**Hand-over after the visit: welding robot for a rental fleet**

The customer rents equipment to steel fabricators. It wants a floor-mounted six-axis arc welding robot arm that arrives with wire feeder and spool aboard and welds the same day. We plan for 400 a year.

Most users are new to robots. They drive arms into jigs and leave them among spatter and grinding dust.

**Work**
- 6 kg at the tool flange, plus 15 kg of feeder equipment and a 20 kg wire spool.
- Reach from the base axis to the wrist centre: at least 1,350 mm.
- The base swings at least ±150°. The torch turns at least ±180° about the flange axis.
- Axis speeds, base to flange: 210, 160, 260, 294, 294 and 427°/s, so that the fleet's programs keep their timing.
- Repeatability ±0.1 mm.

**Rental life**
- At most 200 kg without wire, for the van's crane.
- If an axis runs away into its end of travel, only something that a fitter can change on site may be damaged.
- After a repair, taught programs run again without reteaching.
- The torch cable is 22 mm thick. Nothing may hang loose round the wrist, where today's cables snag.
- After six months in store without power, the arm still knows its position.
- Welding current must not pass through the arm.
- ISO 10218-1 applies.

**Must fit**
- Floor plates with four M16 on a 260 mm square.
- Tools for a 55 mm spigot, a 45 H7 bore, six M4 on a 62 mm circle and a 4 mm dowel.
- Spools 300 mm across and 100 mm wide, with a 52 mm bore.
- The fleet's feeder, with four M8 holes on 95 × 36 mm.
- A separate control cabinet on 220 V single phase.

# The design

J1 to J6 are the axes from base to flange.

**1. What sizes the arm**

Three loads act at once: 60 N at the flange, 150 N of feeder equipment and 200 N of spool. The worst static case is the arm stretched out level, which loads J2. The worst single event is a runaway into a stop. The links are 160 mm from J1 forward to J2, 735 mm to J3, then 195 mm up and 630 mm forward to J5. Reach is 160 + 735 + √(195² + 630²) = 1,555 mm.

**2. Spool on the turret, feeder on the elbow**

With the arm level, J2 must hold about 670 N·m, an estimate still to be tested. Its drive is rated at 780 N·m. A spool above J3 would add at least 200 N × 0.735 m = 147 N·m and overload it, and the place behind J3 goes to the feeder, so the spool hangs on the turret. The feeder stays on the elbow, behind J3, because its torch cable then runs straight into the forearm. A feeder on the floor would need a long torch cable that drags.

**3. The torch cable runs inside**

Outside the forearm the cable would need a loose loop for every turn of J4 and J6, and that loop snags. So J4 is hollow, with 50 mm free, and J6 has a 34 mm lined bore for the 22 mm cable. The cable then twists, and bends only at J5. The price is that the J4 and J6 motors can't stand on their axes, and a J5 motor on its axis would stick out beside the forearm, so belts and gears bring the motion in from the side. The 195 mm rise lets the J4 barrel (77 mm radius) clear the J3 drum (78 mm).

**4. J1 to J3: motor on the axis, cycloidal reducer**

These reducers bring their own main bearings and stand shock. At 80% efficiency:

| Axis | Motor × ratio | Gives | Rated | Motor speed needed / allowed |
|---|---|---|---|---|
| J1 | 7.7 × 81 | 499 N·m | 490 | 2,835 / 3,500 rpm |
| J2 | 7.7 × 129 | 795 N·m | 780 | 3,440 / 3,500 rpm |
| J3 | 3.2 × 81 | 207 N·m | 200 | 3,510 / 5,000 rpm |

J2 is to carry its load without a balancer, which would be one more thing to service. J3 needs about 120 N·m, also an estimate.

A hollow J1 would pass the cables up the middle, but it needs its motor beside the axis and another gear stage. With a solid J1, four lines roll in loops round the pedestal and allow ±170°.

**5. J4 to J6: little play in little room**

- J4: a 28:50 belt and a 50:1 strain-wave unit, rated at 43 N·m.
- J5: a 1:1 belt and a 100:1 strain-wave unit, rated at 28 N·m. That holds 60 N at 28 / 60 = 0.47 m from J5, less the wrist's own weight.
- J6: a 16:80 belt, 1:1 mitre gears and a 14:72 spur pair. The motor gives 0.48 × 25.7 × 0.9 = 11.1 N·m against a rating of 10. At the 20 N·m peak the mitres see 20 / 5.14 = 3.9 N·m and are rated at 4.3.

The spur pair would have play, so its pinion sits in an eccentric sleeve that sets the centre distance. The mitres are shimmed. J5 also turns the mitres, and the controller corrects for that at J6. At full speed the J4 to J6 motors turn at 4,375, 4,900 and 1,830 + 245 = 2,075 rpm; 6,000 are allowed.

**6. Stops that bend, zeros that return**

J1 to J3 stop on S355 pins with polyurethane caps. A rigid stop would pass a runaway into a casting, whereas a bent pin can be replaced, if the screw that bends with it still comes out, which a trial must show. The J1 drive's peak puts 1,400 / 0.132 = 10.6 kN on its 24 mm pin, 45 mm from the root. The pin begins to fold at 345 × (24³ − 9³) / 6 / 45 = 17 kN. As the steel hardens this may rise to an estimated 29 kN, which the base must bear; the stress in its lug is still to be worked out.

With that pin alone J1 couldn't be held to less than ±170°, too wide for a cell beside a wall or a walkway. So the turret has two more sockets, 115° to either side of the base's lug. With pins in them, the 28 mm caps meet the 16 mm lug at 115 − arcsin(22 / 132) = 105° each way. A runaway bends a pin by an estimated 33°, which lets J1 turn 45 × sin 33° / 132 = 0.19 rad, or 11°, further, so the arm must be clear of walls and walkways up to ±116°. Two pins with screws and caps come in the box, and whoever fits them sets the controller's range to match.

Each reducer output on J1 to J5 is centred by a pilot and set in its turn by one diamond dowel. A 6 mm pin through two links finds the zero of J1 to J5, and a gauge on the flange dowel finds that of J6. The torch mount is dowelled throughout.

**7. Iron below, aluminium above**

At 400 a year sand castings suit these hollow shapes. Weldments would need many bosses, stress relief and the same machining, and permanent dies pay back slowly. Base, turret and lower arm are ductile iron for stiffness. With the full 1,900 N·m J2 peak at its waist, about 92 × 90 mm with 7 mm walls, the arm sees 1,900,000 / 61,600 = 31 MPa. Elbow, forearm and wrist are A356, since iron in the same walls would weigh 2.6 times as much where J2 and J3 must lift it.

**8. Current, cables and memory**

The torch stands on a 16 mm laminate disc. The feeder stands on a 2 mm acetal pad, with insulating bushes at its screws. Power, encoder, welding, gas and feeder connections all sit on the rear of the base, so none drags from the arm. The welding cable and the gas sleeve are clipped outside the lower arm and the motor harness runs inside it. Both wrist leads wind once round the J4 shaft.

Two 2.6 Ah lithium cells keep the encoder counts, each through its own diode, so one can be changed at a time.

**Making**

- Castings: draft, 2.5 mm of stock on machined faces and bevelled pads. Seats are masked before painting.
- Lower arm: longer than our mill's travel, so it is roughed on the router. Both reducer pilots are jig-ground in one holding and the holes drilled in a jig.
- Shafts, sleeve, flange and pins: turned, with bearing seats ground.
- J6 pinion and gear: hobbed, induction-hardened, lapped as a pair.
- Belt and bay covers, panels, motor plates and gaskets: laser-cut. The spool bracket and battery bracket are also bent.
- Spool cover: thermoformed polycarbonate. Cable fence: sintered nylon.
- Bought: motors, reducers, belts, bearings, seals, mitre gears, torch, feeder and spool hub.

**Assembly and service**

1. Clip the cables in the base. Fit the J1 reducer, stop pin and cable fence to the turret, set it on the base and screw the output from below.
2. Fit the J1 motor, then the J2 reducer and motor, then the lower arm.
3. Build the elbow on the bench with J3, J4 and the hollow shaft, and bolt it on.
4. Pull in the harness and thread both wrist leads through their slots. Then fit the forearm.
5. Build the wrist, setting the spur mesh first and the mitres second. Slide it between the beams; add the J5 reducer from one side and the bearing seat from the other.
6. Fit the wrist motors and belts, then the covers, and close the base with its connector plate and battery panel.
7. Grease, set the zeros with the bay cover and the forearm's near cover off again, and mount feeder, spool and torch.

Belts, batteries and the J2 and J3 stop pins can be reached without parting a main joint, but for the J4 belt the torch cable must first be drawn out. The J1 pin hangs inside the base; whether it can be changed, and the two pins for the smaller swing fitted, through the connector opening is to be tested.

**Check against the brief**

| Target | Verdict |
|---|---|
| Payload, feeder, spool | J2 has 780 N·m for an estimated 670; to be tested |
| Reach 1,350 mm | met, 1,555 mm |
| Base ±150°, torch ±180° | met, ±170° and ±220° |
| Axis speeds | met by motor speed on all but J2, which is to be tested: it has 2% of speed left, and there its 2 kW give 2,000 / 360 × 129 × 0.8 = 573 N·m, so short peaks must carry the level arm's 670; if they can't, J2 needs a stronger motor |
| ±0.1 mm | to be tested |
| 200 kg | to be tested, about 175 kg by estimate |
| Runaway damage | to be tested on J1 to J3; missed on J4 to J6, which have no mechanical stops. Before release all three need stops whose parts a fitter can change on site; the model still lacks them. To be worked out are the energy of a runaway on each axis and the room: J4 leaves 30° of its circle for pin and lug, the wrist has 2 mm on either side between the beams, and J6 turns 440°, so its stop must trail along for part of the way |
| Programs after repair | to be tested; 0.02 mm of dowel clearance at 52 mm radius is 0.6 mm at full reach. The zero pins must take that out; what their own play leaves must be calculated before release |
| No loose cable at the wrist | met; there the torch cable is open only between the forearm's beams and just above the torch. Its life under up to 165 + 220 = 385° of twist and 130° of bend at J5 is to be tested |
| Six months' memory | to be tested; the cells allow 5.2 Ah / 4,380 h = 1.2 mA for six encoders |
| Welding current kept out | insulated at torch and feeder, and at the spool by its nylon hub; to be tested |
| ISO 10218-1 | to be assessed with the cabinet; J1 has sockets for a smaller swing of ±105°, and fitting their pins on site is to be tested |
| Floor, flange, spool, feeder | met: 18 mm holes on 260 mm; 55 mm spigot, 45 mm bore, six M4 on 62 mm, 4 mm dowel; 50 mm hub with 102 mm of width in a 308 mm cover; feeder holes on 95 × 36 mm |
| Spatter and dust | not shown; the 2 mm gap between base and turret is open and needs a seal, which isn't in the model yet |
| Crashes into jigs | open; the torch mount has no breakaway, so it needs one, or proof that torch and wrist gears survive |
| Welding the same day | to be timed once there is a cabinet |
| Cabinet on 220 V | the motors suit it; the cabinet is still to be designed |

Weak spots:
- At full J1 stall the pin's skin reaches 10,600 × 45 / 1,330 = 359 MPa, just over yield, so it needs a look after a hard stall. Before release the drive's peak must come under 345 × 1,330 / 45 × 0.132 = 1,346 N·m, or the pin must grow.
- Lapping the J6 pair and brushing the spool bracket's edges have no step in our shop yet, and need one before release. Until brushing has one, the edges are filed by hand before painting, since users reach round them for every new spool.
- The lower arm passes through three machines; a larger machining centre would do it in one.

design.py (build123d, millimetres) builds the pieces and their assembly, and ends with product, the parts list, where each made piece names the folder of its shop programs. Its other words: bodies: what moves as one, the first standing still; joins: how the copies of a body hold; joints: a tree, each at 0 in the pose drawn; couples: gears, screws, belts and cables; cables: drawn only; order: each copy with the way it comes from, and how far; show: about six seconds of the product at work; stands: false if it is held, hung or bolted down; mounted: what a wall, door or bench holds; carries: the load of its use; yearly: how many are made in a year; spec: the ratings, loads, sizes and flows of such a product; drives: what moves each axis; tools: tool points with their payload; unit: two parts of one bought reducer or screw. Part 1 of 6:

FILE: design.py
"""Six-axis arc welding robot with a hollow wrist, 6 kg payload, with torch, wire feeder and spool holder."""
import functools
import math
from collections import namedtuple

from build123d import *


EX, EY, EZ = Vector(1, 0, 0), Vector(0, 1, 0), Vector(0, 0, 1)
UP = (Align.CENTER, Align.CENTER, Align.MIN)
DOWN = (Align.CENTER, Align.CENTER, Align.MAX)

# Holes start at their points and run along way. thread: tapped length; sink: a counterbore (diameter, height) above the points; fine: a pitch that isn't the coarse one; reamed: H7; lead: its mouth lies open, and is countersunk.
Holes = namedtuple("Holes", "points way d depth thread sink fine reamed lead", defaults=(0, None, None, False, False))
# A stepped bore: steps are (diameter, depth below at); the first begins above at; lead lists the steps with a lead-in chamfer.
Seat = namedtuple("Seat", "at way steps above lead", defaults=(3, ()))
# A milled face: all that stands on the plane within the outline is taken off, up to above.
Flat = namedtuple("Flat", "plane outline above", defaults=(3,))


def polar(pcd, angles, centre=(0, 0)):
    return [(centre[0] + pcd / 2 * math.cos(math.radians(a)), centre[1] + pcd / 2 * math.sin(math.radians(a))) for a in angles]


def ring(pcd, count, start=0, centre=(0, 0)):
    return polar(pcd, [start + 360 * k / count for k in range(count)], centre)


def grid(us, vs):
    return [(u, v) for u in us for v in vs]


def on_x(x, points):
    return [Vector(x, u, v) for u, v in points]


def on_y(y, points):
    return [Vector(u, y, v) for u, v in points]


def on_z(z, points):
    return [Vector(u, v, z) for u, v in points]


def on(place, z, points):
    return [(place * Pos(u, v, z)).position for u, v in points]


def facing(at, way):
    """A place at that point whose z points along way."""
    return Location(Plane(at, x_dir=EZ.cross(way) * math.copysign(1, way.X) if abs(way.X) > 0.9 else EX, z_dir=way))


def side(y):
    """The plane at that y on which outlines are (x, z); it looks toward -y."""
    return Plane.XZ.offset(-y)


def corners(*points):
    """An outline from its corners (u, v, radius). An outline is the circles that it wraps, anticlockwise; hollow corners have a negative radius."""
    points = [(*p, 0)[:3] for p in points]
    if sum(a[0] * b[1] - b[0] * a[1] for a, b in zip(points, points[1:] + points[:1])) < 0:
        points.reverse()
    circles = []
    for before, (u, v, r), after in zip(points[-1:] + points, points, points[1:] + points[:1]):
        a, b = (Vector(p[0] - u, p[1] - v).normalized() for p in (before, after))
        centre = Vector(u, v) + (a + b).normalized() * (r / math.sin(math.acos(a.dot(b)) / 2))
        circles.append((centre.X, centre.Y, math.copysign(r, b.cross(a).Z)))
    return circles


def oblong(u0, u1, v0, v1, r):
    return corners((u0, v0, r), (u1, v0, r), (u1, v1, r), (u0, v1, r))


def slot(at, d, du, dv=0):
    return [(at[0] - du, at[1] - dv, d / 2), (at[0] + du, at[1] + dv, d / 2)]


def pin_holes(points, way, d, depth, lead=False):
    return Holes(points, way, d, depth, reamed=True, lead=lead)


# ---- Axes and pose. Each link has a frame of its own: x backward, y to the robot's right, z up.
SHOULDER_X, SHOULDER_Z = -160, 460  # J2 from J1 and from the floor
ARM_L = 735  # J2 to J3
ELBOW_RISE = 195  # J3 to the J4 line
FOREARM_L = 630  # J3 to J5, along that line
FLANGE_DROP = 102  # J5 to the tool flange
RANGES = {"J1": (-170, 170), "J2": (-155, 90), "J3": (-80, 115), "J4": (-165, 165), "J5": (-130, 105), "J6": (-220, 220)}  # from arm upright, forearm and flange level
TURN, LEAN, LIFT, BEND = 4, 15, 5, 90
# Each axis is mastered at this angle, where a pin passes through a reamed hole of one link into one of the next; on J6, through a gauge on the flange's dowel
MASTER, MASTER_PIN = {"J1": 0, "J2": 0, "J3": 115, "J4": 0, "J5": -90, "J6": 0}, 6
TURRET = Rot(0, 0, TURN)
ARM = TURRET * Pos(SHOULDER_X, 0, SHOULDER_Z) * Rot(0, LEAN, 0)
ELBOW = ARM * Pos(0, 0, ARM_L) * Rot(0, LIFT, 0)
FOREARM = ELBOW * Pos(0, 0, ELBOW_RISE)
WRIST = FOREARM * Pos(-FOREARM_L, 0, 0)
FLANGE = WRIST * Pos(0, 0, -FLANGE_DROP)

# ---- Shop standards
STOCK = 2.5  # on the machined faces of castings
LEAD = 0.5  # lead-in chamfer
BEVEL = 1  # a pad is cast with a bevel of 45 degrees from so far under its machined face, which then has no square edge
BREAK = 0.3  # on the cut edges of plates that are too long to tumble
SLIP = 0.04  # comes off a spigot
TIGHT = 0.02  # comes off a bore that grips a bearing; half of it for a small one
PITCH = {3: 0.5, 4: 0.7, 5: 0.8, 6: 1, 8: 1.25, 10: 1.5, 12: 1.75}
CLEAR = {3: 3.4, 4: 4.5, 5: 5.5, 6: 6.6, 8: 9, 10: 11}
HEAD = {3: 5.5, 4: 7, 5: 8.5, 6: 10, 8: 13, 10: 16}  # ISO 4762
CORD, GLAND_W, GLAND_H = 2.5, 3.3, 2  # O-ring cord and its groove
THIN_CORD, THIN_GLAND_W, THIN_GLAND_H = 1.5, 2.1, 1.15
GASKET_SHEET, GASKET_T = 1, 0.8  # as cut, and as squeezed
PLUG, PLUG_PITCH = 8, 1  # grease plugs, DIN 908
MOTOR_THREAD = 14  # blind, so that no grease passes the O-ring
BARB = 0.35  # on the acetal liners

# ---- Timing belts: (pitch, pitch line above the pulley's tips, groove depth, groove width, back of the belt)
HTD = {"3M": (3, 0.38, 1.28, 1.9, 0.8), "5M": (5, 0.57, 2.16, 3.2, 1.2)}


def pitch_r(form, teeth):
    return HTD[form][0] * teeth / math.tau


def belt_span(belt):
    """Distance between the pulleys' axes."""
    form, small, large, teeth = belt
    r1, r2, span = pitch_r(form, small), pitch_r(form, large), 100
    for _ in range(20):
        lean = math.asin((r2 - r1) / span)
        span = (HTD[form][0] * teeth - r1 * (math.pi - 2 * lean) - r2 * (math.pi + 2 * lean)) / (2 * math.cos(lean))
    return span


# ---- Servo motors, each with a 24 V brake and a multi-turn absolute encoder. The flange is z = 0, the shaft points to -z.
Servo = namedtuple("Servo", "frame corner length cap_d cap_l pilot pilot_l pcd screw flange shaft shaft_l key")
SERVO_130 = Servo(130, 14, 148, 88, 38, 110, 5, 145, 8, 13, 22, 55, 6)
SERVO_80 = Servo(80, 16, 96, 80, 26, 70, 3, 90, 6, 9, 19, 35, 6)
SERVO_60 = Servo(60, 11, 86, 56, 20, 50, 3, 70, 5, 7, 14, 30, 5)
SERVO_60_SHORT = SERVO_60._replace(length=84, cap_d=52)
SERVO_40 = Servo(40, 8, 96, 34, 20, 30, 2.5, 46, 4, 5, 8, 20, 3)
HYBRID_SOCKETS = {SERVO_60_SHORT: (-3, 13), SERVO_40: (-8, 4)}  # the wrist motors have one socket, in the end cap, and an angled plug
HYBRID_PLUG, HYBRID_PLUG_Z, HYBRID_PLUG_T, SMALL_PLUG_L = oblong(-11, 11, -8, 8, 4), 5.5, 11, 9
MOTOR_RING_80 = 73  # an 80 frame's pilot is short, so its O-ring lies in a groove in the face

# ---- Two-stage cycloidal reducers with their own main bearings and lip seal. The output face is z = 0, the motor lies toward +z
Cycloid = namedtuple("Cycloid", "out_d length body_d body_top flange_d flange_z seat_z pcd screw out_pcd out_screw out_grip bore motor_z")
CYCLOID_60 = Cycloid(138, 66, 160, 56, 188, 22, 40, 174, 8, 104, 10, 17, 39, 90)
CYCLOID_80 = CYCLOID_60._replace(flange_d=189)
CYCLOID_25 = Cycloid(96, 56, 113, 48, 136, 18, 32, 124, 6, 72, 8, 13, 32, 118)
CASE_SCREWS = 12
OUTPUT_ANGLES = [group + step for group in (90, 210, 330) for step in (-24, 0, 24)]
OUTPUT_DOWEL_ANGLE = 30
OUTPUT_PILOT = 4  # depth of the output in its link
OUTPUT_RING = 50  # bore of the O-ring on the output face
J1_Z, J2_Y, J3_Y = 150, 128, 80  # the output faces
J1_UNIT = Pos(0, 0, J1_Z)  # in the base and in the turret
J2_UNIT, J2_OUT = facing((SHOULDER_X, J2_Y, SHOULDER_Z), -EY), facing((0, J2_Y, 0), -EY)  # in the turret, in the lower arm
J3_UNIT, J3_OUT = facing((0, J3_Y, 0), -EY), facing((0, J3_Y, ARM_L), -EY)  # in the elbow, in the lower arm
J1_CLOCK = 225  # the J1 motor's sockets look this way
BUFFER_L, BUFFER_END = 18, 2  # each stop wears a polyurethane cap
# J1, J2 and J3 stop on crush pins of S355, which bear a stalled motor, and bend to take a runaway: 550 J in 33 degrees, 235 J in 24, 95 J in 21. A bent pin is replaced
CrushPin = namedtuple("CrushPin", "d socket free screw screw_l thread face cap")
J1_PIN, J2_PIN, J3_PIN = CrushPin(24, 28, 53, 8, 80, 12, 40, 28), CrushPin(20, 22, 20, 6, 45, 9, 34, 32), CrushPin(16, 18, 29, 6, 45, 9, 28, 32)


def axis_of(place):
    return Plane(place).z_dir


def output_features(unit, place, pad_d, port=PLUG):
    """What a link has for a reducer's output: pilot with O-ring seat, screw holes, the grease drain and a dowel hole."""
    way, mouth = -axis_of(place), on(place, OUTPUT_PILOT, [(0, 0)])[0]
    steps = [(pad_d + 8, 0), (unit.out_d, OUTPUT_PILOT), (OUTPUT_RING + 2 * CORD, OUTPUT_PILOT + GLAND_H)]
    screws = Holes(on(place, -unit.out_grip, polar(unit.out_pcd, OUTPUT_ANGLES)), -way, CLEAR[unit.out_screw], unit.out_grip, sink=(HEAD[unit.out_screw] + 1, 4))
    drain = Holes(on(place, -unit.out_grip, [(0, 0)]), -way, port, unit.out_grip - GLAND_H, unit.out_grip - GLAND_H, (2 * port, 4), PLUG_PITCH)
    dowel = pin_holes(on(place, 0, polar(unit.out_pcd, [OUTPUT_DOWEL_ANGLE])), way, unit.out_screw - 2, unit.out_screw - 1)
    return Seat(mouth, way, steps, lead=(1,)), screws, drain, dowel


def stop_socket(pin, at, way, through=False):
    """What a link has for a crush pin: a faced socket with a thread in its floor."""
    depth = pin.thread + 7 if through else pin.thread + 6
    return Seat(at, way, [(pin.face, 0), (pin.d, pin.socket)], pin.free, (1,)), Holes([at + way * pin.socket], way, pin.screw, depth, depth if through else depth - 3)


def case_features(unit, place, skirt):
    """What a link has for a reducer's case: flange seat, spigot bore and threads."""
    way, seat = axis_of(place), on(place, unit.seat_z, [(0, 0)])[0]
    steps = [(unit.flange_d + 4, 0), (unit.body_d, unit.length + 3 - unit.seat_z)]
    return Seat(seat, way, steps, skirt, (1,)), Holes(on(place, unit.seat_z, ring(unit.pcd, CASE_SCREWS, 15)), way, unit.screw, 2 * unit.screw + 4, 2 * unit.screw + 1)


def motor_features(servo, place, wall):
    """What a link has for a motor: pilot bore with O-ring seat, and four blind threads."""
    way = -axis_of(place)
    steps = [(servo.pilot + 2 * GLAND_W, GLAND_H)] * (servo is not SERVO_80) + [(servo.pilot, wall + 1)]
    seat = Seat(place.position, way, steps, 0.1, (len(steps) - 1,))
    return seat, Holes(on(place, 0, ring(servo.pcd, 4, 45)), way, servo.screw, MOTOR_THREAD + 3, MOTOR_THREAD)


J1_MOTOR = J1_UNIT * Pos(0, 0, CYCLOID_60.motor_z) * Rot(0, 0, J1_CLOCK)
J2_MOTOR = J2_UNIT * Pos(0, 0, CYCLOID_80.motor_z)
J3_MOTOR = J3_UNIT * Pos(0, 0, CYCLOID_25.motor_z)

# ---- Base
PLATE, PLATE_T, RELIEF_W, RELIEF_H = 320, 20, 64, 9
ANCHOR_SQUARE, ANCHOR_D, ANCHOR_BOSS, ANCHOR_Z = 260, 18, 38, 25  # for M16
DRUM_R, DRUM_H, BASE_WALL = 156.5, 181, 8
BOX_X0, BOX_X1, BOX_H, NECK_W = 214, 288, 152, 206
BOX_OUTLINE = corners((60, -NECK_W / 2, 10), (186, -NECK_W / 2, 12), (BOX_X0, -PLATE / 2, 12), (BOX_X1, -PLATE / 2, 12), (BOX_X1, PLATE / 2, 12), (BOX_X0, PLATE / 2, 12), (186, NECK_W / 2, 12), (60, NECK_W / 2, 10))
PEDESTAL_R, PEDESTAL_POCKET = 80, 67
BOX_MID = 87
REAR_X, PANEL_Y, PANEL_X = BOX_X1 + 2, PLATE / 2 + 2, 251  # faces for the connector plate and the battery panel
REAR_PAD, REAR_WINDOW = oblong(-140, 140, 29, 145, 8), oblong(-122, 122, 47, 127, 10)
PANEL_PAD, PANEL_WINDOW = oblong(PANEL_X - 27, PANEL_X + 27, 29, 145, 6), oblong(PANEL_X - 20, PANEL_X + 20, 46, 128, 6)
J1_BUFFER_R, J1_LUG_R, J1_LUG_W, J1_LUG_Z = 132, 126, 16, (141, 161)  # the J1 stop; its lug straddles the box's roof, which backs it, and stays elastic while the pin bends
J1_LUG_FLANK = [(J1_LUG_R, J1_LUG_W / 2, 2), (138, J1_LUG_W / 2, 12), (DRUM_R - 3, 26, 0)]
J1_LUG = corners(*J1_LUG_FLANK, *((x, -y, r) for x, y, r in J1_LUG_FLANK[::-1]))
J1_MASTER_R, MASTER_BOSS_Z, MASTER_EAR_T = 176, 178, 10  # J1 is mastered outside the drum, away from its stop: an ear of the turret over a boss of the base
MASTER_BOSS = corners((DRUM_R - 6, -10), (J1_MASTER_R + 10, -10, 9), (J1_MASTER_R + 10, 10, 9), (DRUM_R - 6, 10))
BASE_MASTER = pin_holes([Vector(J1_MASTER_R, 0, MASTER_BOSS_Z)], -EZ, MASTER_PIN, 10)
POWER_D, ENCODER_D, HARNESS_D, WELD_D, SLEEVE_D = 20, 14, 20, 16, 12  # the trunks in the base, the arm harness, the welding cable, and the sleeve of gas hose and feeder lead
# Four lines roll round the J1 pedestal, each in a lane of this radius; the sleeve lies within the welding cable's loop
POWER_LANE, ENCODER_LANE, WELD_LANE = 93, 112, 134
CLIP_BOSS_Z, CLIP_TURN, CLIP_T, CLIP_SPACER = PLATE_T + 8, -35, 2, 20  # the inner boss holds the power trunk's clip, the outer one the other three
INNER_CLIP, OUTER_CLIP = (Rot(0, 0, CLIP_TURN) * Pos(x, y, CLIP_BOSS_Z) for x, y in ((POWER_LANE - POWER_D / 2 - 9, 66), (ENCODER_LANE + ENCODER_D / 2 + 9, 45)))
TRUNK_CLIP_HOLES = Holes([INNER_CLIP.position, OUTER_CLIP.position], -EZ, 6, CLIP_BOSS_Z, CLIP_BOSS_Z)
ANCHORS = Holes(on_z(ANCHOR_Z, grid(*[(-ANCHOR_SQUARE / 2, ANCHOR_SQUARE / 2)] * 2)), -EZ, ANCHOR_D, ANCHOR_Z, sink=(ANCHOR_BOSS + 2, 3))
BASE_DRAINS = Holes(on_z(PLATE_T, ring(276, 4, 8)), -EZ, 9, PLATE_T - RELIEF_H + 1)
BASE_DOWELS = Holes(on_z(0, grid((-140,), (-95, 95))), EZ, 10, 10)  # locate the robot on its floor plate
# The J1 grease drain is wide, so that regreasing doesn't push the seals out: a soft PA12 tube of 10 x 7.5 from a push-in fitting to a bulkhead valve (ISO 8434-1, 10 L)
HOSE_D, DRAIN_THREAD, OUTLET_THREAD = 10, 10, 16
BASE_SEAT, BASE_SCREWS, BASE_PLUG, BASE_DOWEL = output_features(CYCLOID_60, J1_UNIT, 2 * PEDESTAL_R, DRAIN_THREAD)
HOSE_WAY, HOSE_Z = Vector(*polar(2, [22])[0]), 62  # square to the pedestal, and in line with the rear window, by which the drill comes in
HOSE_HOLE = Holes([HOSE_WAY * (PEDESTAL_R + 2) + EZ * HOSE_Z], -HOSE_WAY, HOSE_D + 3, 14)  # a tube takes the spent J1 grease to the connector plate
BASE_RIM = Seat(Vector(0, 0, DRUM_H), -EZ, [(2 * DRUM_R + 8, 0)])
BASE_SOLE = Flat(Plane.XY.rotated((180, 0, 0)), oblong(-200, 200, -200, 200, 30))
REAR_FLAT = Flat(Plane.YZ.offset(REAR_X), oblong(-150, 150, 22, 160, 5))
PANEL_FLAT = Flat(Plane((0, PANEL_Y, 0), EX, EY), oblong(BOX_X0, BOX_X1, -160, -22, 5))
REAR_HOLES = Holes(on_x(REAR_X, grid((-130, 0, 130), (38, 136))), -EX, 5, 14, 14)
PANEL_HOLES = Holes(on_y(PANEL_Y, grid((PANEL_X - 18, PANEL_X + 18), (37, 137))), -EY, 4, 14, 14)

# ---- Turret
BOWL_Z, BOWL_R, BOWL_WALL, RIM_Z = 183, 165, 9, 345
# The bowl's outline runs from its foot, a circle, to these points: (angle on the foot, x, y)
BOWL_TOP = [(0, 190, 0), (30, 163, 94), (60, 91, 158), (90, 0, 176), (116, -78, 153), (136, -130, 117), (147, -178, 94), (156, -236, 88), (165, -268, 66), (176, -274, 18), (190, -262, -40), (207, -230, -102), (226, -168, -152), (248, -82, -178), (270, 0, -180), (300, 92, -160), (330, 163, -94)]
BOWL_FLARE = [(BOWL_Z, 0), (215, 0.02), (245, 0.09), (275, 0.24), (310, 0.47), (345, 0.66), (385, 0.83), (425, 0.94), (470, 1)]  # (z, share of that way)
RIM_RISE = [(-145, RIM_Z, 150), (-50, 380, 300), (30, 424, 80), (60, 468)]  # (y, z) of the rim toward the cheek
FLOOR_Z, FLOOR_T, HUB_R, HUB_TOP = 192, 10, 98, 230
CHEEK_R, CHEEK_Y0, CHEEK_Y1, MOTOR_PAD = 109, 50, 114, 142
# The cheek's web runs into the bowl's wall ahead, over a cored drain window, and into a round foot on the hub behind; a cross rib ties it to the wall where the rim ends under the cheek
WEB_Y, WEB_T, CHEEK_RIB_X, CHEEK_RIB_T = CHEEK_Y0 + 4, 24, -128, 14
WEB_FOOT, WEB_FOOT_R, WEB_FOOT_H = Vector(-76, 62, HUB_TOP + 7), 26, 42
CHEEK_WEB = corners((-255, 415), (-255, 226), (-118, 226, 12), (-118, FLOOR_Z + 4), (-62, FLOOR_Z + 4), (-62, 235), (-82, 240, 24), (-78, 300, 80), (-56, 440))
CHEEK_RIB = corners((WEB_Y + 8, 370), (WEB_Y + 8, 290), (92, 335, 20), (125, 280), (125, RIM_Z - 1), (CHEEK_Y1 - 5, RIM_Z - 1, 6), (CHEEK_Y1 - 5, 370))
SPOOL_PAD_Y, SPOOL_PAD = 177, oblong(-64, 84, BOWL_Z + 4, 312, 14)  # on both sides
SPOOL_SCREWS_X, SPOOL_SCREWS_Z = (-39, 62), (218, 290)
J2_STOP_R, J2_STOP_Y, J2_STOP_ANGLES, J2_EAR_R, J2_EAR_Y = 127, 91, (-17, 262), 21, 59  # the J2 buffers
JUNCTION_AT = Rot(0, 0, -32) * Pos(119, 0, HUB_TOP + 6) * Rot(0, 0, 90)  # the harness junction box, on two posts over the trunks' holes
JUNCTION_BOX, JUNCTION_H, JUNCTION_EARS, TRUNK_SPOTS, JUNCTION_NECK = oblong(-52, 52, -23, 23, 5), 64, [(-66, 0), (66, 0)], [(33, 0), (-33, 0)], 22
JUNCTION_LEADS, JUNCTION_GLAND = [(-38, -9), (-38, 10), (-2, 9), (-18, -9)], 10  # on its lid, to the J1 and J2 motors
JUNCTION_HOLES = Holes(on(JUNCTION_AT, 0, JUNCTION_EARS), -EZ, 5, 15, 11, (20, 3))
HARNESS_HOLES = Holes(on(JUNCTION_AT, FLOOR_Z - JUNCTION_AT.position.Z, TRUNK_SPOTS), EZ, 40, FLOOR_T + 6)  # they pass the trunks' plugs
TURRET_DRAINS = Holes(on_z(FLOOR_Z + FLOOR_T, polar(264, (62, 215, 262, 280))), -EZ, 9, FLOOR_T + 1)  # they hold the casting on the machine, and are then plugged
RISER_R, RISER_ANGLES = 114, (21, 42)  # where the welding cable and the sleeve rise through the floor
RISER_HOLES = Holes(on_z(FLOOR_Z, polar(2 * RISER_R, RISER_ANGLES)), EZ, 22, FLOOR_T + 6)
FENCE_R, FENCE_T, FENCE_Z = 119.5, 3, (J1_LUG_Z[0] - 2, J1_LUG_Z[1] + 1)  # a fence under the floor keeps all four rising lines off the base's stop lug
FENCE_LEGS, FENCE_LEG_ARC, FENCE_FOOT_T, FENCE_SCREW_R = (-66, 3, 54), 8, 4, 132
FENCE_THREADS = Holes(on_z(FLOOR_Z, polar(2 * FENCE_SCREW_R, FENCE_LEGS)), EZ, 5, FLOOR_T, FLOOR_T)
TURRET_MASTER = pin_holes([Vector(J1_MASTER_R, 0, BOWL_Z)], EZ, MASTER_PIN, MASTER_EAR_T + 1)
J2_MASTER_AT = (60, 84)
CHEEK_MASTER = pin_holes([Vector(SHOULDER_X + J2_MASTER_AT[0], CHEEK_Y1, SHOULDER_Z + J2_MASTER_AT[1])], -EY, MASTER_PIN, 10)
CHEEK_LEDGE = corners((-250, 395), (-260, 424, 3), (-228, 424), (-228, 395))
RIM_BOSS_HOLE = Holes([Vector(57, -147, 340)], -EZ, 6, 15, 11, lead=True)
MOTOR_WALL = CYCLOID_60.motor_z - CYCLOID_60.length - 3
J1_SEAT, J1_THREADS = case_features(CYCLOID_60, J1_UNIT, 3)
J2_SEAT, J2_THREADS = case_features(CYCLOID_80, J2_UNIT, 28)
J1_PILOT, J1_MOTOR_THREADS = motor_features(SERVO_130, J1_MOTOR, MOTOR_WALL)
J2_PILOT, J2_MOTOR_THREADS = motor_features(SERVO_130, J2_MOTOR, MOTOR_WALL)
PAD_OUTLINE = oblong(-MOTOR_PAD / 2, MOTOR_PAD / 2, -MOTOR_PAD / 2, MOTOR_PAD / 2, 16)
J2_FLAT = Flat(Plane(J2_MOTOR), oblong(-MOTOR_PAD / 2 - 2, MOTOR_PAD / 2 + 2, -MOTOR_PAD / 2 - 2, MOTOR_PAD / 2 + 2, 16))
J1_PAD_R = 85
J1_FACE = Seat(J1_MOTOR.position, EZ, [(2 * J1_PAD_R + 4, 3)], 0)  # back-faced through the pilot, since the cheek overhangs it
NEAR_PAD_FLAT = Flat(side(-SPOOL_PAD_Y), oblong(-85, 105, BOWL_Z - 15, 325, 12))
FAR_PAD_FLAT = Flat(Plane((0, SPOOL_PAD_Y, 0), EX, EY), oblong(-85, 105, -325, 15 - BOWL_Z, 12))
NEAR_PAD_HOLES = Holes(on_y(-SPOOL_PAD_Y, grid(SPOOL_SCREWS_X, SPOOL_SCREWS_Z)), EY, 8, 38, 20)
FAR_PAD_HOLES = Holes(on_y(SPOOL_PAD_Y, grid(SPOOL_SCREWS_X, SPOOL_SCREWS_Z)), -EY, 8, 38, 20, lead=True)
TRUNK_HOLES = Holes([Vector(-14, SPOOL_PAD_Y, 262)], -EY, 32, 32, 13, fine=1.5)  # the gland where the harness leaves for the arm
WELD_HOLE, SLEEVE_HOLE = (Holes([Vector(x, SPOOL_PAD_Y, z)], -EY, d, 38, 13, fine=1.5) for x, z, d in ((32, 290, 25), (58, 244, 20)))  # those of welding cable and sleeve
J1_FILL = Holes(on(J1_MOTOR, 0, [(-74, 0)]), -EZ, PLUG, MOTOR_WALL + 1, MOTOR_WALL + 1, fine=PLUG_PITCH)
J2_FILL = Holes([Vector(SHOULDER_X, 67, SHOULDER_Z + CHEEK_R - 4)], -EZ, PLUG, 27, 12, (20, 6), PLUG_PITCH)
J1_STOP, J1_STOP_THREAD = stop_socket(J1_PIN, Vector(-J1_BUFFER_R, 0, FLOOR_Z + 4), EZ)
J1_SWING_STOPS, J1_SWING_THREADS = zip(*(stop_socket(J1_PIN, p, EZ) for p in on_z(FLOOR_Z + 4, polar(2 * J1_BUFFER_R, (115, 245)))))  # empty as delivered; pins in them stop J1 at 105 degrees each way
STOP_BOSS_H, STOP_WEB_W = 50, 28  # a web joins the J1 stop's boss to the front lug, so that one riser feeds both
J2_STOPS, J2_STOP_THREADS = zip(*(stop_socket(J2_PIN, p, -EY, through=True) for p in on_y(J2_STOP_Y, polar(2 * J2_STOP_R, J2_STOP_ANGLES, (SHOULDER_X, SHOULDER_Z)))))

# ---- Lower arm
HUB_2, HUB_3, WAIST, ARM_WALL, ARM_PARTING = 94, 62, 46, 7, 134
ARM_FRONT = [(0, 0, HUB_2), (WAIST + 702, 332, -700), (WAIST + 1500, 440, -1500), (0, ARM_L, HUB_3), (-WAIST - 1500, 440, -1500), (-WAIST - 702, 332, -700)]
ARM_INNER = [(126, -110), (126, 95, 200), (77.5, 340, 600), (77.5, 810)]  # (y, z) of the face toward the turret
ARM_OUTER = [(104, 810), (116, 745, 80), (162, 668, 80), (169, 540, 1500), (168, 390, 700), (198, 190, 300), (162, 0, 300), (158, -110)]
SHOULDER_POCKET = [(0, 0, 78), (0, 112, 40)]
ELBOW_POCKET = [(0, ARM_L - 95, 32), (0, ARM_L, 49)]
J2_BLOCK = oblong(-21, 21, 113, 139, 5)
J2_BLOCK_Y, J3_STOP_R, J3_STOP_Y, J3_STOP_SINK = 98, 98, 61, 12
ARM_SEAT_2, ARM_SCREWS_2, ARM_PLUG_2, ARM_DOWEL_2 = output_features(CYCLOID_80, J2_OUT, 160)
ARM_SEAT_3, ARM_SCREWS_3, ARM_PLUG_3, ARM_DOWEL_3 = output_features(CYCLOID_25, J3_OUT, 108)
J2_BLOCK_HOLE = Holes([Vector(2, J2_BLOCK_Y, 130)], EY, 6, 14, 10, lead=True)
J3_MASTER_R, J3_MASTER_ANGLE = 91, 47  # in the elbow, behind the lug of its upper stop
ARM_MASTER_2 = pin_holes(on_y(ARM_INNER[0][0] - 0.3, [J2_MASTER_AT]), EY, MASTER_PIN, 58, lead=True)  # it opens where the face begins to crank
ARM_MASTER_3 = pin_holes(on_y(ARM_INNER[-1][0], polar(2 * J3_MASTER_R, [J3_MASTER_ANGLE - MASTER["J3"]], (0, ARM_L))), EY, MASTER_PIN, ARM_WALL + 1, lead=True)
J3_STOP_FACE = Seat(Vector(0, J3_STOP_Y, ARM_L - J3_STOP_R), EY, [(J3_PIN.cap + 8, 0)])
J3_STOP, J3_STOP_THREAD = stop_socket(J3_PIN, J3_STOP_FACE.at + EY * J3_STOP_SINK, EY)  # sunk in its boss, which gives the pin its length to bend
ARM_DRAINS = Holes(on_y(170, grid((-20, 20), (94, ARM_L - 66))), -EY, 9, 95)  # drain the pockets, and hold the arm on the machine
CLIP_PADS = [(186, 260), (175, 520)]  # (y, z) of the pads for the clips of welding cable and gas sleeve
CLIP_HOLES = Holes([Vector(0, y + 6, z) for y, z in CLIP_PADS], -EY, 6, 15, 11, (26, 4))
HARNESS_CLIP_HOLES = Holes([Vector(-16, 160, 78), Vector(-16, 128, ARM_L - 95)], -EY, 6, 15, 11, (20, 4))  # on posts in both pockets

# ---- Elbow housing
DRUM_3_R, DRUM_3_Y0, DRUM_3_Y1 = 78, -38, 62
SHELF_PAD_Z, SHELF_PAD = 87, oblong(-6, 66, -36, 36, 6)
BARREL_R, BARREL_X0, CHAMBER_R = 77, -262, 69
CASE_X0, CASE_X1, CASE_WALL, J4_SEAT_X = -72, -40, 8, -72  # the belt case
BELT_4 = ("5M", 28, 50, 84)  # tooth form, teeth of both pulleys, teeth of the belt
J4_MOTOR_Y = -belt_span(BELT_4)
CASE_OUTLINE = [(0, ELBOW_RISE, 85), (J4_MOTOR_Y, ELBOW_RISE, 55)]
CASE_RIB, CASE_RIB_Z = corners((CASE_X0 + 2, -40), (CASE_X0 - 34, -40), (CASE_X0 - 32, -60, 6), (CASE_X0 - 3, -106), (CASE_X0 + 2, -106)), (ELBOW_RISE + 47, ELBOW_RISE + 54)  # over the J4 motor
CAP_RIDGE = [(-106, 104, 4), (-69, 81, 6)]
NECK = [(-44, -58, -6, 33), (-24, -80, -6, 40), (0, -107, -10, 44), (45, -160, -30, 47), (85, -207, -52, 48), (112, -238, -58, 52), (134, -254, -58, 59), (152, -257, -58, 65), (172, -257, -58, 69)]  # (z, front, back, half width)
CAP_AT, CAP_D, CAP_T, CAP_PCD, PORT_D = Vector(-103, -49, 51), 68, 3, 57, 44
BAY_AT, BAY_R = Vector(-194, 86, 160), 57  # the harness bay on the far side
TOP_PADS_X, TOP_PAD_Z = (-172, -98), ELBOW_RISE + 97
J4_BEARING = (85, 110, 13)
J4_BODY_D, J4_FLANGE_D, J4_PCD, J4_OUT_X = 122, 142, 132, -116  # the J4 reducer
J4_AXIS = (0, ELBOW_RISE)
J4_MOTOR = facing((CASE_X0, J4_MOTOR_Y, ELBOW_RISE), -EX)
TAKE_UP = 2  # each way, in the motors' slots
J3_SEAT, J3_THREADS = case_features(CYCLOID_25, J3_UNIT, 17)
J3_WALL = 20
J3_LUG, J3_LUG_Y, J3_OVERRUN = [(72, 0), (108, 0, 3), (108, 22, 8), (46, 46)], 54, 2  # the J3 stops: (out from the axis, behind the buffer); they stay elastic while the pin bends
J3_PILOT, J3_MOTOR_THREADS = motor_features(SERVO_80, J3_MOTOR, J3_WALL)
J3_RING_GROOVE = [(MOTOR_RING_80 / 2 + r, z) for r, z in ((-0.3, -1), (THIN_GLAND_W - 0.3, -1), (THIN_GLAND_W - 0.3, THIN_GLAND_H), (-0.3, THIN_GLAND_H))]
ELBOW_MASTER = pin_holes(on_y(J3_LUG_Y, polar(2 * J3_MASTER_R, [J3_MASTER_ANGLE])), -EY, MASTER_PIN, 10)
J4_MASTER_AT = (55, -33)  # its pin goes in through the harness bay
BARREL_MASTER = pin_holes([Vector(BARREL_X0, J4_MASTER_AT[0], ELBOW_RISE + J4_MASTER_AT[1])], EX, MASTER_PIN, 26)
J3_FLAT = Flat(side(DRUM_3_Y0), corners((-84, -50), (-60, -8, 60), (-58, 92, 12), (90, 92, 12), (90, -95, 12), (-84, -95, 12)), 14)
J3_FILL = Holes([Vector(0, DRUM_3_Y0, -49)], EY, PLUG, J3_WALL + 2, 12, fine=PLUG_PITCH)
J4_SEAT = Seat(Vector(J4_SEAT_X, *J4_AXIS), -EX, [(J4_FLANGE_D + 3, 0), (J4_BODY_D, 27)], CASE_X1 - J4_SEAT_X + 3, (1,))
J4_THREADS = Holes(on_x(J4_SEAT_X, ring(J4_PCD, CASE_SCREWS, 15, J4_AXIS)), -EX, 5, 15, 11)
J4_FRONT = Seat(Vector(BARREL_X0, *J4_AXIS), EX, [(2 * BARREL_R + 6, 0), (J4_BEARING[1] - TIGHT, J4_BEARING[2]), (J4_BEARING[1] - 6, 23)], lead=(1,))
CASE_RIM = Flat(Plane.YZ.offset(CASE_X1), [(u, v, r + 3) for u, v, r in CASE_OUTLINE])
J4_MOTOR_FLAT = Flat(Plane(J4_MOTOR), oblong(-40, SERVO_60.frame / 2 + TAKE_UP + 1, -40, 40, 0))
NUT_FLAT = Flat(Plane.YZ.offset(CASE_X0 + CASE_WALL), oblong(J4_MOTOR_Y - 37, J4_MOTOR_Y + 37, ELBOW_RISE - 33, ELBOW_RISE + 33, 12))
J4_SLOTS = [Flat(Plane.YZ.offset(CASE_X0 - 0.1), [(y - TAKE_UP, z, r), (y + TAKE_UP, z, r)], CASE_WALL + 0.2) for (y, z), r in [((J4_MOTOR_Y, ELBOW_RISE), SERVO_60.pilot / 2 + 0.1)] + [(p, 3.1) for p in ring(SERVO_60.pcd, 4, 45, (J4_MOTOR_Y, ELBOW_RISE))]]
BELT_COVER_SCREWS = polar(159, (0, 55, 100, 235, 305), J4_AXIS) + polar(99, (110, 160, 200, 250), (J4_MOTOR_Y, ELBOW_RISE))
BELT_COVER_HOLES = Holes(on_x(CASE_X1, BELT_COVER_SCREWS), -EX, 4, 12, 10)
ADJUSTER_HOLE = Holes([Vector(CASE_X0 + CASE_WALL + 3, J4_MOTOR_Y - 51, ELBOW_RISE)], EY, CLEAR[4], 17, sink=(8, 6))
CAP_SEAT = Seat(CAP_AT, EY, [(CAP_D + 4, 0)])
CAP_HOLES = Holes(on_y(CAP_AT.Y, ring(CAP_PCD, 6, 28, (CAP_AT.X, CAP_AT.Z))), EY, 3, 9, 7)
BAY_SEAT = Seat(BAY_AT, -EY, [(2 * BAY_R + 4, 0)])
BAY_HOLES = Holes(on_y(BAY_AT.Y, ring(2 * BAY_R - 11, 6, 30, (BAY_AT.X, BAY_AT.Z))), -EY, 4, 12, 10)
SHELF_FLAT = Flat(Plane.XY.offset(SHELF_PAD_Z), oblong(-12, 76, -48, 48, 11))
SHELF_SCREWS = grid((8, 52), (-22, 22))
SHELF_HOLES = Holes(on_z(SHELF_PAD_Z, SHELF_SCREWS), -EZ, 8, 22, 18)
TOP_FLAT = Flat(Plane.XY.offset(TOP_PAD_Z), oblong(-195, -80, -55, 55, 11))
TOP_HOLES = Holes(on_z(TOP_PAD_Z, grid(TOP_PADS_X, (-30, 30))), -EZ, 8, 18, 14, lead=True)  # for the user's equipment
LEAD_WALL = 9
LEAD_HOLES = Holes(on_x(-57.5, [(-14, 99), (14, 99)]), -EX, 16, 15, sink=(20, 8))  # the leads of the J3 and J4 motors come out here

# ---- Forearm and its covers
TIP_R, RIM_Y, COVER_H, COVER_CHAMFER, TRAY_WALL = 59, 79, 15, 13, 5
TIP = (-FOREARM_L, 0)
BEAM = [(*TIP, TIP_R), (-579, -47.5, -10), (-365, -58, -70), (-294, 20, 27), (-292, 83, 26), (-350, -100, 216)]  # side outline
COVER_SCREWS = [(-681.5, -10), (-617, 56.5), (-475, 87.5), (-338, 109.5), (-273, 55), (-337, 12.5), (-475, -6), (-580, -31)]
NEAR_Y, FAR_Y, FORK_X = -62, 52, -440  # the gap between the beams
NEAR_FLOOR, FAR_FLOOR = -70, 60  # seats in the trays
ROOT_X, ROOT_WALL, TUNNEL_W, TUNNEL_TOP = BARREL_X0 - 2, 17, 90, 30
ROOT = [(ROOT_X + STOCK, 76, -76, 76), (-285, 75.5, -75, 80), (-320, 73, -68, 92), (-360, 69, -54, 100), (-400, 64, -36, 98), (-436, 57, -16, 88)]  # (x, half width, bottom, top)
SCOOP = corners((-281, -100, 3), (-282, -59, 2), (-314, -16, 90), (-404, 11, 3), (-470, 11, 3), (-470, -100, 3))  # opens the tunnel downward
TUNNEL = corners((-TUNNEL_W / 2, TUNNEL_TOP, 8), (-TUNNEL_W / 2, -22, 30), (-24, -50, 4), (24, -50, 4), (TUNNEL_W / 2, -22, 30), (TUNNEL_W / 2, TUNNEL_TOP, 8))
BEAM_LUG, BEAM_BOSS = corners((-462, 4), (-459, -13, 2), (-444, -10, 2), (-441, 6)), (-476, 83, 14)  # under the far beam, and on both beams over a cover screw
MOTOR_ROOM = corners((-290, TUNNEL_TOP + 4, 2), (-290, 46, 4), (-282, 52, 4), (-282, 98, 5), (-300, 105, 20), (-375, 108, 60), (-429, 96, 6), (-429, TUNNEL_TOP + 4, 6))
LEAD_Z, TROUGH_END, TROUGH_W, TROUGH_WALL = 33.5, -384, 28, 5  # the wrist leads run in a trough under the J5 motor
PLUG_WINDOWS = [(NEAR_FLOOR - 3, oblong(-345, -297, 38, 94, 8)), (FAR_Y - 5, oblong(-426, -390, TUNNEL_TOP + 4.5, 88, 8))]  # through these the motors are plugged in
CABLE_BORE, ROOT_PILOT = 50, 2
BELT_5, BELT_5_ANGLE = ("3M", 32, 32, 235), 13.7
BELT_6, BELT_6_ANGLE = ("3M", 16, 80, 210), 16
J5_MOTOR_AT, J6_MOTOR_AT = (polar(2 * belt_span(size), [angle], TIP)[0] for size, angle in ((BELT_5, BELT_5_ANGLE), (BELT_6, BELT_6_ANGLE)))
J5_PLATE_SCREWS, J6_PLATE_SCREWS = [(-46, -17), (-46, 17), (44, -14)], [(-35, -14), (-35, 14), (35, 0)]  # from the motor's axis
J5_PLATE, J6_PLATE = oblong(-54, 52, -30.5, 30.5, 17), oblong(-43, 43, -24, 24, 9)
J5_BODY_D, J5_FLANGE_D, J5_PCD, J5_OUT_D, J5_OUT_Y, J5_OUT_PCD = 78, 96, 87, 68, 47, 54  # the J5 reducer
STEADY_BEARING = (50, 65, 7)  # in the near beam
ROOT_SEAT = Seat(Vector(ROOT_X, 0, 0), -EX, [(160, 0), (J4_BEARING[0], ROOT_PILOT + 2), (CABLE_BORE, ROOT_WALL + 4)], lead=(1,))
ROOT_SCREW_SPOTS, ROOT_DOWEL_SPOTS = polar(70, [flank + step for flank in (0, 180) for step in (-42, -14, 14, 42)]), polar(70, [270])
ROOT_SCREWS = Holes(on_x(ROOT_X - ROOT_WALL, ROOT_SCREW_SPOTS), EX, CLEAR[6], ROOT_WALL - 3)
ROOT_BACK = Seat(Vector(ROOT_X - ROOT_WALL, 0, 0), -EX, [(82, 4)], 0)  # back-faced for the heads of those screws
ROOT_DOWEL = pin_holes(on_x(ROOT_X - ROOT_PILOT - 2, ROOT_DOWEL_SPOTS), -EX, 6, 8)
ROOT_MASTER = pin_holes(on_x(ROOT_X, [J4_MASTER_AT]), -EX, MASTER_PIN, 10)
WRIST_LEAD_D, WRIST_LEAD_SPOTS = 8, [(-5, LEAD_Z), (5, LEAD_Z)]
LEAD_SLOT_W, LEAD_SLOT_H, LEAD_BUSH_L = 30, 12, 23  # the slot passes the second plug, 16 x 11, beside the first lead; split bushes then close it
LEAD_SLOT = slot((0, LEAD_Z), LEAD_SLOT_H, (LEAD_SLOT_W - LEAD_SLOT_H) / 2)
ROOT_LEADS = Flat(Plane.YZ.offset(ROOT_X - 27), LEAD_SLOT, 24)
NEAR_RIM = Flat(side(-RIM_Y), [(u, v, r + 6) for u, v, r in BEAM])
FAR_RIM = Flat(side(RIM_Y + 3), NEAR_RIM.outline)
NEAR_COVER_HOLES = Holes(on_y(-RIM_Y, COVER_SCREWS), EY, 4, 12, 10)
FAR_COVER_HOLES = Holes(on_y(RIM_Y, COVER_SCREWS), -EY, 4, 12, 10)
J5_SEAT = Seat(Vector(TIP[0], FAR_FLOOR, 0), -EY, [(J5_FLANGE_D + 1, 0), (J5_BODY_D, 9)], RIM_Y - FAR_FLOOR + 3, (1,))
J5_THREADS = Holes(on_y(FAR_FLOOR, ring(J5_PCD, 8, 22.5, TIP)), -EY, 4, 9, 9)
STEADY_SEAT = Seat(Vector(TIP[0], NEAR_FLOOR, 0), EY, [(80, 0), (STEADY_BEARING[1] - TIGHT, 9)], lead=(1,))  # bored in line with the reducer's seat, which alone locates the wrist
J5_MASTER_AT = polar(92, [155])[0]
STUD_SPOTS = [(-395, 100), (-372, 35)]  # through both floors of the motor room, for the machining fixture
STUD_HOLES = [Holes(on_y(y, STUD_SPOTS), EY * way, CLEAR[5], 12) for y, way in ((NEAR_FLOOR, 1), (FAR_FLOOR, -1))]
TRAY_MASTER = pin_holes([Vector(TIP[0] + J5_MASTER_AT[0], NEAR_FLOOR + 2, J5_MASTER_AT[1])], EY, MASTER_PIN, 7)


def moved(points, to):
    return [(u + to[0], v + to[1], *rest) for u, v, *rest in points]


J5_PLATE_FLAT = Flat(side(FAR_FLOOR + 3), moved(oblong(-56.5, 54.5, -31.5, 31.5, 18), J5_MOTOR_AT))
J6_PLATE_FLAT = Flat(side(NEAR_FLOOR), moved(oblong(-46, 46, -25, 25, 10), J6_MOTOR_AT))
J5_PLATE_HOLES = Holes(on_y(FAR_FLOOR, moved(J5_PLATE_SCREWS, J5_MOTOR_AT)), -EY, 4, 12, 9)
J6_PLATE_HOLES = Holes(on_y(NEAR_FLOOR, moved(J6_PLATE_SCREWS, J6_MOTOR_AT)), EY, 4, 12, 9)
COVER_HOLES = Holes(on_z(3, COVER_SCREWS), -EZ, CLEAR[4], 3, sink=(8, 12))
COVER_NEAR_AT, COVER_FAR_AT = (Location(side(way * (RIM_Y + GASKET_T))) for way in (-1, 1))

# ---- Wrist. Its frame has J5 along y and J6 along z.
WRIST_NEAR, WRIST_FAR, WRIST_R, WRIST_TOP, RING_TOP, WRIST_PARTING = -60, 50, 66, -44, -91, -70
RING_GAP = 0.2  # the output ring's spigot clamps the bearing's outer ring, so its face stands off the housing; an O-ring seals the gap
WRIST_FOOT = RING_TOP + RING_GAP
LUG_ANGLES, LUG_R = (30, 150, 225, 315), 7.5
FAR_RING_R, FAR_RING_Y, RECESS_R, RECESS_Y, NEAR_RING_R, NEAR_RING_Y = 48, 34, 37, 40, 52, -28
NOSE_AT, NOSE_R = Vector(-68, -39, -19), 20  # the round boss ahead of the mitre gears
NOSE_L = 52.5  # it ends a wall behind the driver holes, so that the torch cable meets no sharp skin
MODULE, PINION_TEETH, WHEEL_TEETH, SHIFT, BACKLASH = 1, 14, 72, 0.3, 0.01
PINION_Y = -MODULE * (PINION_TEETH + WHEEL_TEETH) / 2
MITRE_MODULE, MITRE_TEETH, MITRE_BACK, MITRE_FRONT, MITRE_BORE, MITRE_HUB = 1.25, 20, 20, 10, 10, 16
# With the spur mesh set, each mitre gear is shimmed to 0.03 of backlash on the bench: the driven one under its sleeve, the driving one under the bearing seat's face
# and on the shaft's nose. All three shims lie loose, and change without pulling a bearing
SHIM, SEAT_SHIM_T = 0.3, 0.5
J6_BEARING, J6_BEARING_Z = (60, 90, 13), -88
PINION_BEARING = (12, 24, 6)  # 6901, open, so that grease passes from the mitre gears to the spur stage
MITRE_BEARING, TAIL_BEARING, TAIL_Y = (12, 24, 6), (8, 16, 5), -28.5  # a 6901 with seals, which keep the grease from the belt, and a 688 beyond the mesh
PINION_TOP, WHEEL_TOP, WHEEL_W = -51, -57, 10
PINION_FOOT = WHEEL_TOP - WHEEL_W - 1
TOP_SEAL, TOP_SEAL_Z, FOOT_SEAL = (42, 52, 4), -55, (70, 85, 8)
# The pinion's sleeve goes in from above and stands on a shoulder, which leaves the J6 bearing's seat whole; a sealing cap closes its bore
ECCENTRIC, ECCENTRIC_D, ECCENTRIC_FOOT, PINION_MOUTH, PINION_POCKET, SEALING_CAP_H = 0.3, 28, PINION_TOP - 0.5, 40, 20, 7
LOCK_Z, LOCK_TIP_R, LOCK_FLAT, GROOVE_R, GROOVE_W = -35.5, 12.5, 1.5, 12, 3  # a cone point bears on the groove's lower flank, and so wedges the sleeve down as it locks it
WRIST_OUTLINE = [(0, 0, WRIST_R), (40, WRIST_FAR - 10, 10), (-40, WRIST_FAR - 10, 10), (0, 0, WRIST_R), (-26.5, WRIST_NEAR + 10, 10), (26.5, WRIST_NEAR + 10, 10)]  # flat where it passes between the beams
LUGS = polar(2 * WRIST_R, LUG_ANGLES)

RING_PCD, HUMP_TOP = 107, -78  # four more screws between the lugs; the far one stands in a hump, which also thickens the bearing's seat below the beam
RING_SCREW_SPOTS = LUGS + polar(RING_PCD, (90, 188, 270, 352))
HUMP = [(22, WRIST_FAR + 5, -5), (0, RING_PCD / 2, 6.5), (-22, WRIST_FAR + 5, -5)]
J6_SEAT = Seat(Vector(0, 0, WRIST_FOOT), EZ, [(170, 0), (J6_BEARING[1], J6_BEARING_Z + J6_BEARING[2] - WRIST_FOOT), (J6_BEARING[1] - 6, TOP_SEAL_Z - WRIST_FOOT), (TOP_SEAL[1], TOP_SEAL_Z + TOP_SEAL[2] - WRIST_FOOT), (TOP_SEAL[0] + 2, WRIST_TOP + 1 - WRIST_FOOT)], lead=(1, 3))
PINION_FLAT = Flat(Plane.XY.offset(PINION_MOUTH), oblong(-45, 45, PINION_Y - 22, PINION_Y + 22, 5))
PINION_SEAT = Seat(Vector(ECCENTRIC, PINION_Y, PINION_MOUTH), -EZ, [(ECCENTRIC_D, PINION_MOUTH - ECCENTRIC_FOOT + SHIM), (PINION_POCKET, PINION_MOUTH - PINION_FOOT + 1.5)], 0.1, (0,))
ECCENTRIC_LOCK = Holes([Vector(32, PINION_Y, LOCK_Z)], -EX, 6, 20, 20, (8, 9))
MITRE_PILOT, TAIL_FLOOR = 30, TAIL_Y + TAIL_BEARING[2] - WRIST_NEAR
MITRE_SEAT = Seat(Vector(0, WRIST_NEAR, 0), EY, [(MITRE_PILOT, PINION_Y - WRIST_NEAR), (TAIL_BEARING[1] - TIGHT / 2, TAIL_FLOOR), (13, TAIL_FLOOR + 1.2)], 0.1, (0,))
J5_OUT_SEAT = Seat(Vector(0, WRIST_FAR, 0), -EY, [(J5_OUT_D, WRIST_FAR - J5_OUT_Y)], 0.1, (0,))
WRIST_NEAR_FLAT, WRIST_FAR_FLAT = (Flat(side(y), oblong(-90, 90, low, 70, 12)) for y, low in ((WRIST_NEAR, -110), (WRIST_FAR + 3, HUMP_TOP + 1)))
J5_BOLT_RING = ring(J5_OUT_PCD, 16, 180 / 16)  # screws where a driver reaches past the pinion's sleeve, a diamond dowel, and seven spare holes
J5_OUT_SPOTS, J5_DOWEL_SPOTS, J5_SPARE_SPOTS = ([J5_BOLT_RING[k] for k in places] for places in ((0, 1, 6, 7, 8, 9, 14, 15), (4,), (2, 3, 5, 10, 11, 12, 13)))
J5_OUT_SCREWS = Holes(on_y(RECESS_Y + 1.5, J5_OUT_SPOTS), EY, CLEAR[4], 6, sink=(8, 3))
DRIVER_HOLES = Holes(on_y(WRIST_NEAR, J5_OUT_SPOTS), EY, 8, 42)  # the driver reaches those screws through the near ring
J5_DOWELS = Holes(on_y(J5_OUT_Y, J5_DOWEL_SPOTS), -EY, 4, 8)
J5_SPARE_HOLES = Holes(on_y(J5_OUT_Y, J5_SPARE_SPOTS), -EY, CLEAR[4], 8)
SEAT_SCREW_SPOTS = polar(39, (0, 150, 210))
SEAT_THREADS = Holes(on_y(WRIST_NEAR, SEAT_SCREW_SPOTS), EY, 4, 12, 9)
RING_THREADS = Holes(on_z(WRIST_FOOT, RING_SCREW_SPOTS), EZ, 5, 18, 15)
MITRE_FILL = Holes([Vector(26, PINION_Y, 28)], -EX, PLUG, 14, 14, (16, 24), PLUG_PITCH)  # grease goes in over the mitre gears
WRIST_FILL = Holes([Vector(WRIST_R - 4, 0, -64)], -EX, PLUG, 22, 12, (16, 7), PLUG_PITCH)  # and comes out beside the J6 gear
WRIST_MASTER = pin_holes(on_y(WRIST_NEAR, [J5_MASTER_AT]), EY, MASTER_PIN, 8)
FRONT_WAY = Vector(*polar(2, [163])[0])
FRONT_HOLE = Holes([FRONT_WAY * (WRIST_R + 0.5) - EZ * 58], -FRONT_WAY, 4, 11, 8)

# ---- Belt drives and the parts on their shafts
BELT_W, PULLEY_FACE, PULLEY_FLANGE, PULLEY_RIM = 9, 10.4, 1, 1.7
BELT_4_X, BELT_5_Y, BELT_6_Y = -52, 83, -84  # middle planes
J4_UNIT = facing((J4_OUT_X, *J4_AXIS), EX)  # in the elbow
J4_OUT_D, J4_OUT_PCD, J4_OUT_PILOT, J4_IN_D, J4_IN_PCD, J4_IN_PILOT, J4_IN_Z, J4_BORE = 114, 102, 66, 74, 66, 58, 58, 55
J4_TUBE_D, J4_FLANGE_T, J4_COLLAR, GUARD_D, GUARD_SEAT, GUARD_L = 60, 10, -128, 54, 18, 96
J4_NECK_D, J4_NECK_L = 54, 26  # behind the collar, so that the leads' plugs lie down in line with its slot
J4_SHAFT_L = J4_OUT_X - ROOT_X + ROOT_PILOT + 2
J4_PILOT_R, J4_SEAT_R, J4_SHOULDER = (J4_BEARING[0] - SLIP) / 2, (J4_BEARING[0] + TIGHT / 2) / 2, BARREL_X0 + J4_BEARING[2] - J4_OUT_X
GUARD_GROOVE = [(GUARD_D / 2, 5.5 - GUARD_SEAT), (GUARD_D / 2 + 0.5, 5.5 - GUARD_SEAT), (GUARD_D / 2 + 0.5, 3 - GUARD_SEAT)]
J4_SHAFT_PROFILE = [(CABLE_BORE / 2, -J4_SHAFT_L), (J4_PILOT_R - 1, -J4_SHAFT_L), (J4_PILOT_R, 1 - J4_SHAFT_L), (J4_PILOT_R, 4.5 - J4_SHAFT_L), (J4_SEAT_R, 5.5 - J4_SHAFT_L), (J4_SEAT_R, J4_SHOULDER), (46, J4_SHOULDER), (46, J4_COLLAR),
                    (J4_NECK_D / 2, J4_COLLAR), (J4_NECK_D / 2, J4_COLLAR + J4_NECK_L), (J4_TUBE_D / 2, J4_COLLAR + J4_NECK_L), (J4_TUBE_D / 2, -J4_FLANGE_T), (J4_OUT_D / 2, -J4_FLANGE_T), (J4_OUT_D / 2, 0),
                    ((J4_OUT_PILOT - SLIP) / 2, 0), ((J4_OUT_PILOT - SLIP) / 2, 2.5), (J4_OUT_PILOT / 2 - 0.5, 3),
                    (GUARD_D / 2 + LEAD, 3), (GUARD_D / 2, 3 - LEAD), *GUARD_GROOVE, (CABLE_BORE / 2, 3 - GUARD_SEAT)]
J4_SHAFT_HOLES = Holes(on_z(-J4_FLANGE_T, ring(J4_OUT_PCD, 8)), EZ, CLEAR[5], J4_FLANGE_T)
J4_SHAFT_THREADS = Holes(on_z(-J4_SHAFT_L, ROOT_SCREW_SPOTS), EZ, 6, 17, 14)
J4_SHAFT_LEADS = Flat(Plane.XY.offset(J4_COLLAR).rotated((0, 180, 0)), LEAD_SLOT, J4_SHAFT_L + J4_COLLAR + 1)
J4_SHAFT_DOWEL = pin_holes(on_z(-J4_SHAFT_L, ROOT_DOWEL_SPOTS), EZ, 6, 9)
J4_OUT_DOWEL = pin_holes(on_z(0, polar(J4_OUT_PCD, [22.5])), -EZ, 5, 7)
GUARD_PROFILE = [(CABLE_BORE / 2, 0), (GUARD_D / 2 - 0.5, 0), (GUARD_D / 2 + BARB, 1.8), (GUARD_D / 2 + BARB, 2.3), (GUARD_D / 2, 2.3), (GUARD_D / 2, GUARD_SEAT), (GUARD_D / 2 - 0.2, GUARD_SEAT + 1), (GUARD_D / 2 - 0.2, GUARD_L), (CABLE_BORE / 2 + 0.6, GUARD_L), (CABLE_BORE / 2, GUARD_L - 1)]
J4_PULLEY_W = 12
J4_PULLEY_HOLES = Holes(on_z(J4_PULLEY_W, ring(J4_IN_PCD, 6)), -EZ, CLEAR[3], J4_PULLEY_W)
NUT_PLATE, NUT_PLATE_T, MOTOR_PLATE_T = oblong(-34, 31, -31, 31, 9), 6, 5
NUT_PLATE_THREADS = Holes(on_z(NUT_PLATE_T, ring(SERVO_60.pcd, 4, 45)), -EZ, 5, NUT_PLATE_T, NUT_PLATE_T)
NUT_PLATE_PULL = Holes([Vector(-34, 0, NUT_PLATE_T / 2)], EX, 4, 9, 9)
BELT_COVER_T, BAY_COVER_T, BAY_GLAND_AT = 3, 3, (0, 18)
CAP_PROFILE = [(0, -3), (PORT_D / 2 - 1.5, -3), (PORT_D / 2 - 1.5, 0), (CAP_D / 2, 0), (CAP_D / 2, CAP_T - 0.5), (CAP_D / 2 - 0.5, CAP_T), (9.5, CAP_T), (8, CAP_T + 2), (0, CAP_T + 2)]
CAP_CLEARANCE = Holes(on_z(CAP_T, ring(CAP_PCD, 6, 28)), -EZ, CLEAR[3], CAP_T)
J5_UNIT = facing((TIP[0], J5_OUT_Y, 0), EY)  # in the forearm
J5_MOTOR = facing(on_y(FAR_FLOOR, [J5_MOTOR_AT])[0], -EY)
J6_MOTOR = facing(on_y(NEAR_FLOOR, [J6_MOTOR_AT])[0], EY)
SEAT_AT = facing((0, WRIST_NEAR, 0), -EY)  # the bearing seat of the mitre shaft, in the wrist
APEX, SHOULDER = WRIST_NEAR - PINION_Y, WRIST_NEAR - PINION_Y + MITRE_BACK + 1  # in that frame: the mitres' apex, and the shaft's shoulder for the bearing
SEAT_L, SEAT_LIP, SEAT_R, JOURNAL_R = NEAR_Y - WRIST_NEAR + 15, SHOULDER + MITRE_BEARING[2], (MITRE_BEARING[1] - TIGHT / 2) / 2, (STEADY_BEARING[0] + TIGHT / 2) / 2
SEAT_PROFILE = [(12.3, -3), (MITRE_PILOT / 2 - LEAD, -3), ((MITRE_PILOT - SLIP) / 2, -2.5), ((MITRE_PILOT - SLIP) / 2, SEAT_SHIM_T), (STEADY_BEARING[0] / 2 - 1, SEAT_SHIM_T), (JOURNAL_R, SEAT_SHIM_T + 1), (JOURNAL_R, SEAT_L - 2), (27, SEAT_L - 2), (27, SEAT_L),
                (10.5, SEAT_L), (10.5, SEAT_LIP), (SEAT_R, SEAT_LIP), (SEAT_R, SHOULDER - 0.5), (12.3, SHOULDER - 1.5)]
SEAT_HOLES = Holes(on_z(SEAT_L - 4, SEAT_SCREW_SPOTS), -EZ, CLEAR[4], SEAT_L - 4, sink=(7.5, 4))
PRESS, PIN_D, PIN_L, PIN_BACK = 0.02, 3, 16, 17  # the mitre gears are pressed on their shafts and pinned, so far behind their apex
MITRE_PIN_WAY = Vector(*polar(2, [180 / MITRE_TEETH - BELT_6_ANGLE])[0])
